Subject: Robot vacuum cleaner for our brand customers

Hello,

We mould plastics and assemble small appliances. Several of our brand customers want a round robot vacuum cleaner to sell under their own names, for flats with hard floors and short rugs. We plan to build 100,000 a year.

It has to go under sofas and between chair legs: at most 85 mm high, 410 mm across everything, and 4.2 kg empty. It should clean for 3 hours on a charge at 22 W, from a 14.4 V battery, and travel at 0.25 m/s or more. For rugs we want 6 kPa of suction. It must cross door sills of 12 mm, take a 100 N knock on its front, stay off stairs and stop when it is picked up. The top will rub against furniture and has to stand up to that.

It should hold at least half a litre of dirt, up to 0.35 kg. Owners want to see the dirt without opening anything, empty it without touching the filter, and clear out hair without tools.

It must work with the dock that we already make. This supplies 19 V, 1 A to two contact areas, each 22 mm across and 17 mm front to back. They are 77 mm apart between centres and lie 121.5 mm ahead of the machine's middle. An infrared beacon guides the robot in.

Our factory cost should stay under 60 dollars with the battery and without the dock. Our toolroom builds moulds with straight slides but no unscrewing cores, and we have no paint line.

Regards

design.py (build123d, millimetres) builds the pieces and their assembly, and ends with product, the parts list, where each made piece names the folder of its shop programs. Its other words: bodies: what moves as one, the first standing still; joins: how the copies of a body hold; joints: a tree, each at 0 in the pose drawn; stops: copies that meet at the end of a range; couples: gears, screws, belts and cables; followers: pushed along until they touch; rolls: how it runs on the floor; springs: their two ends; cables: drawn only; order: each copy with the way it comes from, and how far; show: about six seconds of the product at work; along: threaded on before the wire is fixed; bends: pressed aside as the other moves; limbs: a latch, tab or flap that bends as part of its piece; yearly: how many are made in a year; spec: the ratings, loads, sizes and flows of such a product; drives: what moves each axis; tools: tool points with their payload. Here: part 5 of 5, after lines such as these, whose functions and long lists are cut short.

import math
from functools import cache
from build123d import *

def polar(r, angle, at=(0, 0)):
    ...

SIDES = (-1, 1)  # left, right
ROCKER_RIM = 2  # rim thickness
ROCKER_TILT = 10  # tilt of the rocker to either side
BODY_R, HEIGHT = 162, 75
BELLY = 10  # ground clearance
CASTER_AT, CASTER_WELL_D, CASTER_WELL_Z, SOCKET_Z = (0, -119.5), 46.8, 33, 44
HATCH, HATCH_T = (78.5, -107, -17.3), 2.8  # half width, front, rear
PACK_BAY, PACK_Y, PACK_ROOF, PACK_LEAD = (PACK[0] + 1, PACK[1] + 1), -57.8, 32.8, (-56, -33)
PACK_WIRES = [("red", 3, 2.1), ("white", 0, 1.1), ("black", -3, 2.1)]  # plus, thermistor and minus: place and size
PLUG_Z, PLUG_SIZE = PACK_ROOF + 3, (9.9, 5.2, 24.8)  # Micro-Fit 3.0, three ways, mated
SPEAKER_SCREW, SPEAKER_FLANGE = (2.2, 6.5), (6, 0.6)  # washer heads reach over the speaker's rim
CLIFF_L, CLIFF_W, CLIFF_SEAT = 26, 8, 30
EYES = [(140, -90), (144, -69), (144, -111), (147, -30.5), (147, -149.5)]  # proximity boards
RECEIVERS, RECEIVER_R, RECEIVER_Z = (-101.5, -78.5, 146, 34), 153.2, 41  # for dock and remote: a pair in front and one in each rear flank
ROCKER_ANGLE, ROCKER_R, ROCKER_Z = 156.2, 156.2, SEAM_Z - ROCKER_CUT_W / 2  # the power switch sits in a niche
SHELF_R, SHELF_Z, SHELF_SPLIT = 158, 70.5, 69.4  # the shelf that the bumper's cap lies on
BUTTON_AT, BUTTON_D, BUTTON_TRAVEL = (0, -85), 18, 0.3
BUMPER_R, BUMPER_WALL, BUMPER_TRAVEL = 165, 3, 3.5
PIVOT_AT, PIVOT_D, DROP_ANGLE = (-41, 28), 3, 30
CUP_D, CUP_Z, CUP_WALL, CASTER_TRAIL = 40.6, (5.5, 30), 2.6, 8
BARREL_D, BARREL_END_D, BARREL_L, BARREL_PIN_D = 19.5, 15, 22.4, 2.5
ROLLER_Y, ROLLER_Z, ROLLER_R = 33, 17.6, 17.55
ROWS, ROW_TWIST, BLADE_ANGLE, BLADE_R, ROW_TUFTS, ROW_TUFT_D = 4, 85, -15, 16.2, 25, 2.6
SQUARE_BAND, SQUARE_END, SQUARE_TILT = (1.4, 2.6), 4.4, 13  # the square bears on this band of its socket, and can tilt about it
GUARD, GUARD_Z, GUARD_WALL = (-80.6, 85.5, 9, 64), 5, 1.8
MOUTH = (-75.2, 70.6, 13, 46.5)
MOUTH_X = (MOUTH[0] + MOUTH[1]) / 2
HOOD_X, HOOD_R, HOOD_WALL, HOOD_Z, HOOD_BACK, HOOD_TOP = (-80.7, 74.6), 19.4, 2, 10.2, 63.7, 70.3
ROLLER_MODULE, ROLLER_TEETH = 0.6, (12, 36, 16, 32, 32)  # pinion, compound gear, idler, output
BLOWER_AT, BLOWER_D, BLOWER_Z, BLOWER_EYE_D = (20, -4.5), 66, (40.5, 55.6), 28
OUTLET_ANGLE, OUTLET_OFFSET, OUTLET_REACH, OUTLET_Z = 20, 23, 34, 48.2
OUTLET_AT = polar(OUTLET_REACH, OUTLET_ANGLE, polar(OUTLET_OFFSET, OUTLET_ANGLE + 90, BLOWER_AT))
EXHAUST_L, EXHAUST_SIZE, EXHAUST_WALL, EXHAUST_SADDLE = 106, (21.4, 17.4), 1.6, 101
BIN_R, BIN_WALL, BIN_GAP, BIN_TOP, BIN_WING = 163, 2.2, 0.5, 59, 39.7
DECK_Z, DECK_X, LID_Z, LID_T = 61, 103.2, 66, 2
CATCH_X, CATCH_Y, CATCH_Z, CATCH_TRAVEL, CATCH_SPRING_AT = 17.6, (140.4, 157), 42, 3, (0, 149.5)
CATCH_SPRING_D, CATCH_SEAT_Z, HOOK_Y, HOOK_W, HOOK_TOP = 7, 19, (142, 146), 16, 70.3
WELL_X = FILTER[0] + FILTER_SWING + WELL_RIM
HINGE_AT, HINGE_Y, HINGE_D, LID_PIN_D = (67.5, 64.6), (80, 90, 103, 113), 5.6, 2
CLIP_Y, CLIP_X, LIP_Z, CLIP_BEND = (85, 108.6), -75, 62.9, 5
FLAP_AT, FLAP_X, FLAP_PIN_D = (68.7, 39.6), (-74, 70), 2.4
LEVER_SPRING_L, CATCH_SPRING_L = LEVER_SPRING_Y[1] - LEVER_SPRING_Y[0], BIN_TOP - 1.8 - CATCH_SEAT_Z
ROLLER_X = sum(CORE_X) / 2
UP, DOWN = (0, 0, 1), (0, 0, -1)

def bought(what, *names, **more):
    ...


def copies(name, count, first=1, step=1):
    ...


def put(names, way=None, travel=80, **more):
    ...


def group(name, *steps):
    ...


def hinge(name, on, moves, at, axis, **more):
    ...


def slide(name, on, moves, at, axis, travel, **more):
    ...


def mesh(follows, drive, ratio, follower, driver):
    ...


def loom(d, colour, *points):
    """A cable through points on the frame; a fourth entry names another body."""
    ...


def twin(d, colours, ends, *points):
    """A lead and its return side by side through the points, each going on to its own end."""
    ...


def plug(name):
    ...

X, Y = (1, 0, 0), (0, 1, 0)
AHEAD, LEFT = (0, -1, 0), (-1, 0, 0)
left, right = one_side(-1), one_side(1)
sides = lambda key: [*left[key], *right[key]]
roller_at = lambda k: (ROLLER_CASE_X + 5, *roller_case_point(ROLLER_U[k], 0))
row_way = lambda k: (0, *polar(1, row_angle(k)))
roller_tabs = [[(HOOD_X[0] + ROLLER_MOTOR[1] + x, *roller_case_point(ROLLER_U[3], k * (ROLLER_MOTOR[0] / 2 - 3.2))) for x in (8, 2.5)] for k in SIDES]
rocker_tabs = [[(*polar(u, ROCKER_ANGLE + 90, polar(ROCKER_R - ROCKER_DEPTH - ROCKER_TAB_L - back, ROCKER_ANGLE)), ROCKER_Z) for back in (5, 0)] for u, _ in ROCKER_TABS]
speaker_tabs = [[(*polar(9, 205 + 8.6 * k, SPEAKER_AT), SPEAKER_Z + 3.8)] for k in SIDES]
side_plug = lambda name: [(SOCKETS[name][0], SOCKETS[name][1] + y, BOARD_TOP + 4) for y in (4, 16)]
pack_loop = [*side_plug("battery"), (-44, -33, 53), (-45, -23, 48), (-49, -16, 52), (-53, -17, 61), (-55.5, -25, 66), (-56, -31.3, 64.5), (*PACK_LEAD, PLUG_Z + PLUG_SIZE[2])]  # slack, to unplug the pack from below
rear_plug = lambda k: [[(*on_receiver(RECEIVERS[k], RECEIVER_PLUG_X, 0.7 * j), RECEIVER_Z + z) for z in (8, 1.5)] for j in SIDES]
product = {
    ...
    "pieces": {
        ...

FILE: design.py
        **bought("small loudspeaker 28 x 5, 8 ohm, 0.5 W", "Speaker", material="zinc steel", finish="zinc steel", grams=5.2),
        **bought("small loudspeaker 28 x 5, 8 ohm, 0.5 W", "Speaker cone", material="paper or polyester film", finish="black", grams=0.16, flexible=True),
        **bought("small loudspeaker 28 x 5, 8 ohm, 0.5 W", "Speaker gasket", material="grey board", finish="grey", grams=0.08),
        **bought("small loudspeaker 28 x 5, 8 ohm, 0.5 W", "Speaker terminals", material="epoxy board with solder pads", finish="green", grams=0.03),
        **bought("subminiature microswitch with lever, 13 x 6, 3 A, PCB", "Drop switch", material="PBT", finish="black plastic", grams=0.45),
        **bought("subminiature microswitch with lever, 13 x 6, 3 A, PCB", "Drop switch terminals", material="brass", finish="silver-plated", grams=0.066),
        **bought("subminiature microswitch with lever, 13 x 6, 3 A, PCB", "Drop switch lever", material="stainless steel 301", finish="stainless steel", grams=0.1),
        **bought("rectangular rocker switch 21 x 15, cut-out 19.2 x 13, 1-pole, 10 A", "Power switch", material="PA66", finish="black plastic", grams=3.2),
        **bought("rectangular rocker switch 21 x 15, cut-out 19.2 x 13, 1-pole, 10 A", "Power rocker", material="PA66", finish="black plastic", grams=1.2),
        **bought("tactile switch 6 x 6 x 5, 1.6 N", "Start switch", "Start switch plunger", material="PA66", finish="black plastic", grams=0.15),
        **bought("slotted optical switch ITR9608, 5 mm gap", "Beam switch", material="PC", finish="black plastic", grams=0.7),
        **bought("ISO2338 3x45", "Pivot pin"), **bought("ISO2338 2x14", "Wheel gear pin"), **bought("ISO2338 2x10", "Side gear pin", "Roller gear pin"),
        **bought("DIN6799 3.2", "Caster clip"), **bought("ISO7045 M2.5x4", "Wheel motor screw", "Roller motor screw"), **bought("ISO7045 M2x4", "Side motor screw"),  # motor screws have a locking patch
        **bought("TAPPING 2.9x13", "Shell screw"), **bought("TAPPING 2.9x9.5", "Hatch screw"), **bought("TAPPING 2.6x16", "Roller drive screw"),
        **bought("TAPPING 2.6x9.5", "Cover screw", "Side gearbox screw", "Blower screw"), **bought("TAPPING 2.6x8", "Hood screw", "Roller case screw", "Duct screw", "Board screw"),
        **bought("TAPPING 2.2x9.5", "Arm screw", "Strip screw", "Guard screw"), **bought("TAPPING 2.2x6.5", "Cliff screw", "Eye screw", "Receiver screw"),
        **bought("washer-head tapping screw 2.2 x 6.5, flange 6", "Speaker screw", material="steel", finish="zinc steel", grams=0.4,
                 threads=[{"male": True, "d": SPEAKER_SCREW[0], "pitch": -0.8, "from": [0, 0, 0], "to": [0, 0, -SPEAKER_SCREW[1]]}]),
    },
    "bodies": {
        "frame": ["Chassis-1"], **left["bodies"], **right["bodies"],
        "roller": ["Roller core-1", "Drive cap-1", "Idle cap-1", "Roller pin-1", "Roller socket-1", "Socket bearing inner ring-1", "Stub bearing inner ring-1", "Roller blade-1", *copies("Bristle row", ROWS)],
        "roller idler": ["Roller idler-1"], "roller gear": ["Roller gear-1"], "roller rotor": ["Roller motor shaft-1", "Roller pinion-1"], "impeller": ["Blower impeller-1"],
        "caster": ["Caster cup-1", "Caster stem-1", "Caster clip-1", "Caster axle-1"], "caster roller": ["Caster roller-1"],
        "bumper": ["Bumper-1", "Bumper cap-1", "Bumper window-1", "Bumper strip-1", *copies("Strip screw", 6)],
        "bin": ["Bin-1", "Bin deck-1", "Lid pin-1", "Catch spring-1", "Cleaning tool-1"], "bin catch": ["Bin catch-1"], "bin flap": ["Bin flap-1"],
        "bin lid": ["Bin lid-1", "Lid gasket-1", "Filter frame-1", "Filter gasket-1", "Filter mesh-1", "Filter foam-1", "HEPA filter-1", "HEPA seal-1"],
        "button": ["Start button-1", "Start switch plunger-1"], "rocker": ["Power rocker-1"],
    },
    "joins": [
        *sides("joins"),
        ["Faceplate-1", "Top shell-1", "glue"],  # elastic MS-polymer adhesive, 0.5 mm thick, in the shell's channel only
        ["Bumper cap-1", "Bumper-1", "weld"], ["Bumper window-1", "Bumper-1", "glue"],
        ["Caster stem-1", "Caster cup-1", "press"], ["Caster axle-1", "Caster cup-1", "press"], ["Caster clip-1", "Caster stem-1", "snap"],
        ["Roller pinion-1", "Roller motor shaft-1", "press"], ["Socket bearing-1", "Roller gear plate-1", "press"],
        ["Socket bearing inner ring-1", "Roller socket-1", "press"], ["Stub bearing inner ring-1", "Roller socket-1", "press"],
        ["Drive cap-1", "Roller core-1", "press"], ["Idle cap-1", "Roller core-1", "press"], ["Roller pin-1", "Idle cap-1", "press"],
        ["Roller blade-1", "Roller core-1", "overmould"], *([row, "Roller blade-1", "snap"] for row in copies("Bristle row", ROWS)),
        ["Roller guard-1", "Roller hood-1", "snap"], ["Throat gasket-1", "Roller hood-1", "glue"], *([foam, "Roller hood-1", "glue"] for foam in copies("Port gasket", 2)),
        ["Lid gasket-1", "Bin lid-1", "glue"], ["Filter gasket-1", "Filter frame-1", "glue"], ["Filter mesh-1", "Filter frame-1", "glue"], ["Filter frame-1", "Bin lid-1", "snap"],
        *([pane, "Top shell-1", "glue"] for pane in copies("Receiver window", 2)), *([lens, f"Cliff housing-{k // 2 + 1}", "glue"] for k, lens in enumerate(copies("Cliff lens", 6))),
        ["Intake cover-1", "Intake duct-1", "weld"], ["Bin deck-1", "Bin-1", "weld"], ["Lid pin-1", "Bin deck-1", "press"], ["Cleaning tool-1", "Bin deck-1", "snap"],
        *([housing, "Chassis-1", "press"] for housing in copies("Cliff housing", 3)), ["Start switch-1", "Main board-1", "solder"], ["Power switch-1", "Chassis-1", "snap"],
    ],
    "joints": [
        *sides("joints"),
        hinge("roller", "frame", "roller", (ROLLER_X, ROLLER_Y, ROLLER_Z), X), hinge("roller idler", "frame", "roller idler", roller_at(1), X),
        hinge("roller gear", "frame", "roller gear", roller_at(2), X), hinge("roller rotor", "frame", "roller rotor", roller_at(3), X),
        hinge("blower", "frame", "impeller", (*BLOWER_AT, BLOWER_Z[0]), DOWN),
        hinge("caster swivel", "frame", "caster", (*CASTER_AT, CASTER_WELL_Z + 5), UP), hinge("caster roller", "caster", "caster roller", (0, CASTER_AT[1] - CASTER_TRAIL, BARREL_D / 2), X),
        slide("bumper", "frame", "bumper", (0, -BUMPER_R, SHELF_Z), Y, BUMPER_TRAVEL),  # it floats nearly as far to each side, and then works that side's lever alone
        slide("bin", "frame", "bin", (0, 110, BIN_TOP), Y, 110, comes_out=True, after={"bin catch": CATCH_TRAVEL}),
        slide("bin catch", "bin", "bin catch", (*CATCH_SPRING_AT, CATCH_Z), DOWN, CATCH_TRAVEL),
        hinge("bin lid", "bin", "bin lid", (HINGE_AT[0], HINGE_Y[1], HINGE_AT[1]), Y, range=[0, 180], after={"bin catch": CATCH_TRAVEL, "bin": 110, "lid clip": CLIP_BEND}, holds_by=["Bin lid-1", "Bin deck-1"]),
        hinge("bin flap", "bin", "bin flap", (0, *FLAP_AT), X, range=[0, 70], holds_by="load"),
        slide("start button", "frame", "button", (*BUTTON_AT, HEIGHT), DOWN, BUTTON_TRAVEL),
        hinge("power switch", "frame", "rocker", (*polar(ROCKER_R - 0.08 + ROCKER_RIM / 2, ROCKER_ANGLE), ROCKER_Z), UP, range=[0, 2 * ROCKER_TILT]),
    ],
    "limbs": [{"name": "lid clip", "of": "Bin lid-1", "box": [[CLIP_X - 1, CLIP_Y[0] - 1, DECK_Z], [-WELL_X - 0.3, CLIP_Y[1] - 4, HEIGHT]], "at": [-WELL_X - 2.3, CLIP_Y[1] - 4, LID_Z], "axis": [0, 0, -1], "range": [0, CLIP_BEND]}],
    "stops": [
        *sides("stops"),
        *({"joint": "bumper", "at": at, "between": ["Bumper cap-1", "Top shell-1"]} for at in (0, BUMPER_TRAVEL)),
        {"joint": "bumper", "at": BUMPER_TRAVEL, "between": ["Bumper-1", "Chassis-1"]},
        {"joint": "bin catch", "at": 0, "between": ["Bin catch-1", "Bin deck-1"]}, {"joint": "bin catch", "at": CATCH_TRAVEL, "between": ["Bin catch-1", "Bin-1"]},
    ],
    "couples": [
        *sides("couples"),
        mesh("roller idler", "roller", ROLLER_TEETH[4] / ROLLER_TEETH[3], "Roller idler-1", "Roller socket-1"),
        mesh("roller gear", "roller idler", ROLLER_TEETH[3] / ROLLER_TEETH[2], "Roller gear-1", "Roller idler-1"),
        mesh("roller rotor", "roller gear", ROLLER_TEETH[1] / ROLLER_TEETH[0], "Roller pinion-1", "Roller gear-1"),
    ],
    "followers": sides("followers"),
    "bends": sides("bends"),
    "springs": [*sides("springs"), {"copy": "Catch spring-1", "from": ["bin", [*CATCH_SPRING_AT, CATCH_SEAT_Z]], "to": ["bin catch", [*CATCH_SPRING_AT, CATCH_SEAT_Z + CATCH_SPRING_L]]}],
    "rolls": {"along": AHEAD, "wheels": [["left wheel", "Tyre-1"], ["right wheel", "Tyre-2"], ["caster roller", "Caster roller-1"]]},
    "drives": [
        *sides("drives"),
        {"joint": "roller", "by": ["Roller motor-1", "Roller motor shaft-1"], "rated": 0.04, "peak": 0.15, "speed": 7980},
        {"joint": "blower", "by": ["Blower-1", "Blower impeller-1"], "rated": 0.005, "peak": 0.008, "speed": 174000},
    ],
    "tools": [{"on": "Bin-1", "at": [0, 105, 30], "payload_kg": 0.35}],
    # Rails: the pack gives 14.4 V (16.8 V full): 1.5 A in work, 3.7 A on boost and 6.9 A with every drive at its limit. It passes an 8.5 A plug,
    # 10 A sockets, a slow 8 A fuse and the 10 A power switch, which cuts every drive.
    # The dock's adapter gives 19 V, 1 A through the pads. A CN3704 charges from it on its own: 0.8 A, then 16.8 V, watching the pack's thermistor (white).
    # A step-down converter, fed by pack or dock through a diode each, gives 3.3 V, 0.5 A for controller, radio, gyroscope, sound and sensors.
    # Wheel motors (yellow): a DRV8870 bridge each, which limits them to 0.79 A, and the controller allows this for 2 s in any 20; the encoder's 3.3 V, ground and pulse run with them. Drop switches (green): to inputs.
    # Roller motor (blue) and side motors (0.34 A stalled, red): a low-side MOSFET and a flywheel diode each; a comparator chops the roller's, and holds it to 2.5 A when stalled.
    # The controller reads the shunts of all five motors, and stops one that is jammed.
    # Blower (2 A at most, grey): supply, ground, speed command and speed pulse to its own driver. Speaker (white): the PAM8302 amplifier.
    # Cliff boards (white) and proximity boards (orange): diode drive, ground and signal to analogue inputs. Start switch and beam switches stand on the board.
    # Receivers (violet): 3.3 V, ground and signal, each to an input of its own.
    "cables": [
        *sides("cables"),
        *(loom(d, colour, *((x + pin, y, z) for x, y, z in run)) for colour, pin, d in PACK_WIRES for run in (pack_loop, [(*PACK_LEAD, z) for z in (PLUG_Z, PACK_ROOF)])),
        *twin(2.1, "red red", rocker_tabs, *side_plug("power switch"), (-33, -22, 57), (-34, 14, 54), (-48, 35, 51), (-72, 42, 53), (-96, 46, 48), (-112, 45, 36)),
        *twin(1.1, "violet black", rear_plug(2), *plug("left rear receiver"), (-54, -56, 65), (-40, -42, 65), (-31, -20, 63), (-31, 16, 52), (-47, 38, 47), (-72, 47, 51), (-104, 53, 52), (-126, 63, 57), (-131, 75, 56)),
        *twin(1.1, "violet black", rear_plug(3), *plug("right rear receiver"), (58, -56, 65), (72, -10, 62), (79, 25, 62), (88, 43, 62), (105, 54, 62), (112.5, 68, 62), (114, 83, 61), (120, 89.5, 57)),
        *twin(1.4, "blue black", roller_tabs, *plug("roller"), (-21, -47, 65), (-24, -30, 59), (-27, -12, 55)),
        *twin(1.4, "grey black", [[(BLOWER_AT[0] + k, BLOWER_AT[1] - y, 37.5) for y in (18, 13)] for k in SIDES], *plug("blower"), (12, -48, 64), (8, -43, 57), (8, -42, 44), (15, -31, 38)),
        *twin(0.9, "white black", speaker_tabs, *plug("speaker"), (29, -47, 65), (50, -32, 61), (68, -10, 45), (83, 18, 33), (89, 42, 32), (106, 48, 32)),
        *twin(1.1, "white black", [[(0.7 * k - 3, -155, CLIFF_SEAT + 2.5)] for k in SIDES], *plug("front cliff"), (-28, -113, 65), (-19, -128, 65), (-14, -142, 61), (-14, -150, 50), (-12, -154, 39)),
        *twin(1.1, "orange black", [[(0.7 * k, 0.5 - EYES[0][0], 48)] for k in SIDES], *plug("middle eye"), (28, -113, 65), (15, -127, 65), (7, -131, 57), (2, -134, 49.5)),
    ],
    "order": [
        put("Chassis-1"), put(copies("Charging pad", 2), DOWN), put(["Left bin detent-1", "Right bin detent-1"], UP),
        group("caster", put("Caster cup-1"), put("Caster stem-1", DOWN), put("Caster roller-1", DOWN), put("Caster axle-1", X)), put("@caster", DOWN), put("Caster clip-1", LEFT, 10),
        *(group(f"cliff sensor {k}", put(f"Cliff housing-{k}"), put(copies("Cliff lens", 2, 2 * k - 1), DOWN), put(f"Sensor board-{k}", UP), put(f"Cliff screw-{k}", UP)) for k in (1, 2, 3)),
        *(put(f"@cliff sensor {k}", UP) for k in (1, 2, 3)), put(copies("Cliff screw", 3, 4), UP), put(copies("Receiver board", 4), UP), put(copies("Receiver screw", 4), UP),
        put(["Speaker-1", "Speaker cone-1", "Speaker gasket-1", "Speaker terminals-1"], UP), put(copies("Speaker screw", 2), UP), put(["Power switch-1", "Power rocker-1"], (*polar(1, ROCKER_ANGLE), 0), 30),
        *sides("order"),
        group("roller", put("Roller core-1"), put("Roller blade-1", X, 150), *(put(f"Bristle row-{k + 1}", row_way(k + 0.5), 30) for k in range(ROWS)),
              put("Drive cap-1", LEFT), put("Idle cap-1", X), put("Bearing block-1", X), put("Roller pin-1", X)),
        group("roller drive", put("Roller gear plate-1"), put(copies("Roller gear pin", 2), LEFT), put(["Roller motor-1", "Roller motor shaft-1"], X), put(copies("Roller motor screw", 2), LEFT),
              put("Roller pinion-1", LEFT), put("Roller gear-1", LEFT), put(["Socket bearing-1", "Socket bearing inner ring-1"], LEFT), put("Roller idler-1", LEFT), put("Roller socket-1", LEFT),
              put(["Stub bearing-1", "Stub bearing inner ring-1"], LEFT), put("Roller gear case-1", LEFT), put("Roller case screw-1", X)),
        group("roller unit", put("Roller hood-1"), put(["Throat gasket-1", "Port gasket-1"], Y), put("Port gasket-2", AHEAD), put("@roller drive", LEFT), put(copies("Roller drive screw", 2), LEFT)),
        put("@roller unit", UP), put(copies("Hood screw", 3), UP),
        group("blower", put(["Blower-1", "Blower impeller-1"]), put(copies("Blower grommet", 3), UP), put(copies("Blower spacer", 3), UP), put("Blower gasket-1", UP), put("Exhaust duct-1", (*polar(1, OUTLET_ANGLE), 0))),
        put("@blower", UP), put(copies("Blower screw", 3), UP),
        group("intake", put("Intake duct-1"), put("Intake cover-1", UP)), put("@intake", UP), put(copies("Duct screw", 2), UP),
        *(group(f"eye {k}", put(f"Sensor board-{k + 3}"), put(f"Eye hood-{k}", (*polar(1, a), 0)), put(f"Eye screw-{k}", (*polar(-1, a), 0))) for k, (_, a) in enumerate(EYES, 1)),
        *(put(f"@eye {k + 1}", UP) for k in range(len(EYES))), put("Battery plug-1", UP),
        group("main board", put("Main board-1"), put(["Start switch-1", "Start switch plunger-1"], UP), put(copies("Beam switch", 2), UP)), put("@main board", UP), put(copies("Board screw", 4), UP),
        put(["Left bumper lever-1", "Right bumper lever-1"], UP), put(copies("Lever spring", 2), UP),
        group("filter", put("Filter frame-1"), put("Filter gasket-1", DOWN), put("Filter mesh-1", UP), put("Filter foam-1", UP), put(["HEPA filter-1", "HEPA seal-1"], UP)),
        group("lid", put("Bin lid-1"), put("Lid gasket-1", DOWN), put("@filter", DOWN)),
        group("bin", put("Bin-1"), put(["Bin flap-1", "Catch spring-1"], UP), put("Bin catch-1", UP), put("Bin deck-1", UP), put("Cleaning tool-1", UP), put("@lid", UP), put("Lid pin-1", AHEAD)),
        put("@bin", Y, 110),
        group("top", put("Top shell-1"), put("Light pipe-1", UP), put("Faceplate-1", UP), put("Start button-1", DOWN),
              *(put(f"Receiver window-{k}", (*polar(1, a), 0), 20) for k, a in enumerate(RECEIVERS[2:], 1))),
        put("@top", UP), put(copies("Shell screw", 6), DOWN),
        group("bumper", put("Bumper-1"), put("Bumper window-1", AHEAD), put("Bumper cap-1", UP)), put("@bumper", path=[[0, 0, 3], [0, -180, 0]]), put("Bumper strip-1", DOWN), put(copies("Strip screw", 6), DOWN),
        put("Battery-1", DOWN), put("Battery hatch-1", path=[[0, -1.15, 0], [0, 0, -40]], turn={"at": [0, HATCH[2], BELLY], "axis": X, "angle": 5}), put(copies("Hatch screw", 2), DOWN),
        group("guard", put("Roller guard-1"), put("Scraper-1", DOWN), put("Scraper clamp-1", DOWN), put(copies("Guard screw", 4), DOWN)),
        put("@roller", path=[[6, 0, -1], [0, 0, -40]], turn={"at": [HOOD_X[0] - sum(SQUARE_BAND) / 2, ROLLER_Y, ROLLER_Z], "axis": Y, "angle": 10}),  # square first, as the user does it
        put("@guard", path=[[0, 3, -1], [0, 0, -40]], turn={"at": [0, GUARD[2] - 0.25, BELLY], "axis": X, "angle": -18}),  # hooked in by its tongues and swung shut
        put(["@left side brush"], DOWN), put(["@right side brush"], DOWN),
    ],
    "show": [
        {"move": {"roll": 350, "left side brush": 1080, "right side brush": -1080, "roller": 2880, "blower": 7200, "bin flap": 60}, "seconds": 2.5, "steady": True},
        {"move": {"bumper": BUMPER_TRAVEL}, "seconds": 0.3},
        {"move": {"bumper": 0, "caster swivel": 180, "roll": 150, "left side brush": 1800, "right side brush": -1800, "roller": 4680, "blower": 11520}, "seconds": 1.5},
        {"move": {"bin flap": 0, "bin catch": CATCH_TRAVEL}, "seconds": 0.4},
        {"move": {"bin": 110}, "seconds": 0.8},
        {"move": {"lid clip": CLIP_BEND}, "seconds": 0.2},
        {"move": {"bin lid": 110}, "seconds": 0.8},
        {"move": {"left arm": DROP_ANGLE, "right arm": DROP_ANGLE}, "seconds": 0.6},
    ],
    "spec": {
        "size": [2 * BUMPER_R, 2 * BUMPER_R, HEIGHT], "volts": 14.4, "watts": 22, "run_hours": 3,
        "grams": 3700,
        "flows": [{"of": "air", "bar": -0.06, "in": [MOUTH_X, MOUTH[3] - 1, GUARD_Z + 1], "out": [*polar(EXHAUST_L - 3, OUTLET_ANGLE, OUTLET_AT), OUTLET_Z], "open": {"bin flap": 60}, "bore": 5}],
        "loads": [{"on": "Bumper-1", "newtons": 100, "way": Y, "at": [0, -BUMPER_R, 30]}],  # a knock at full speed
    },
}
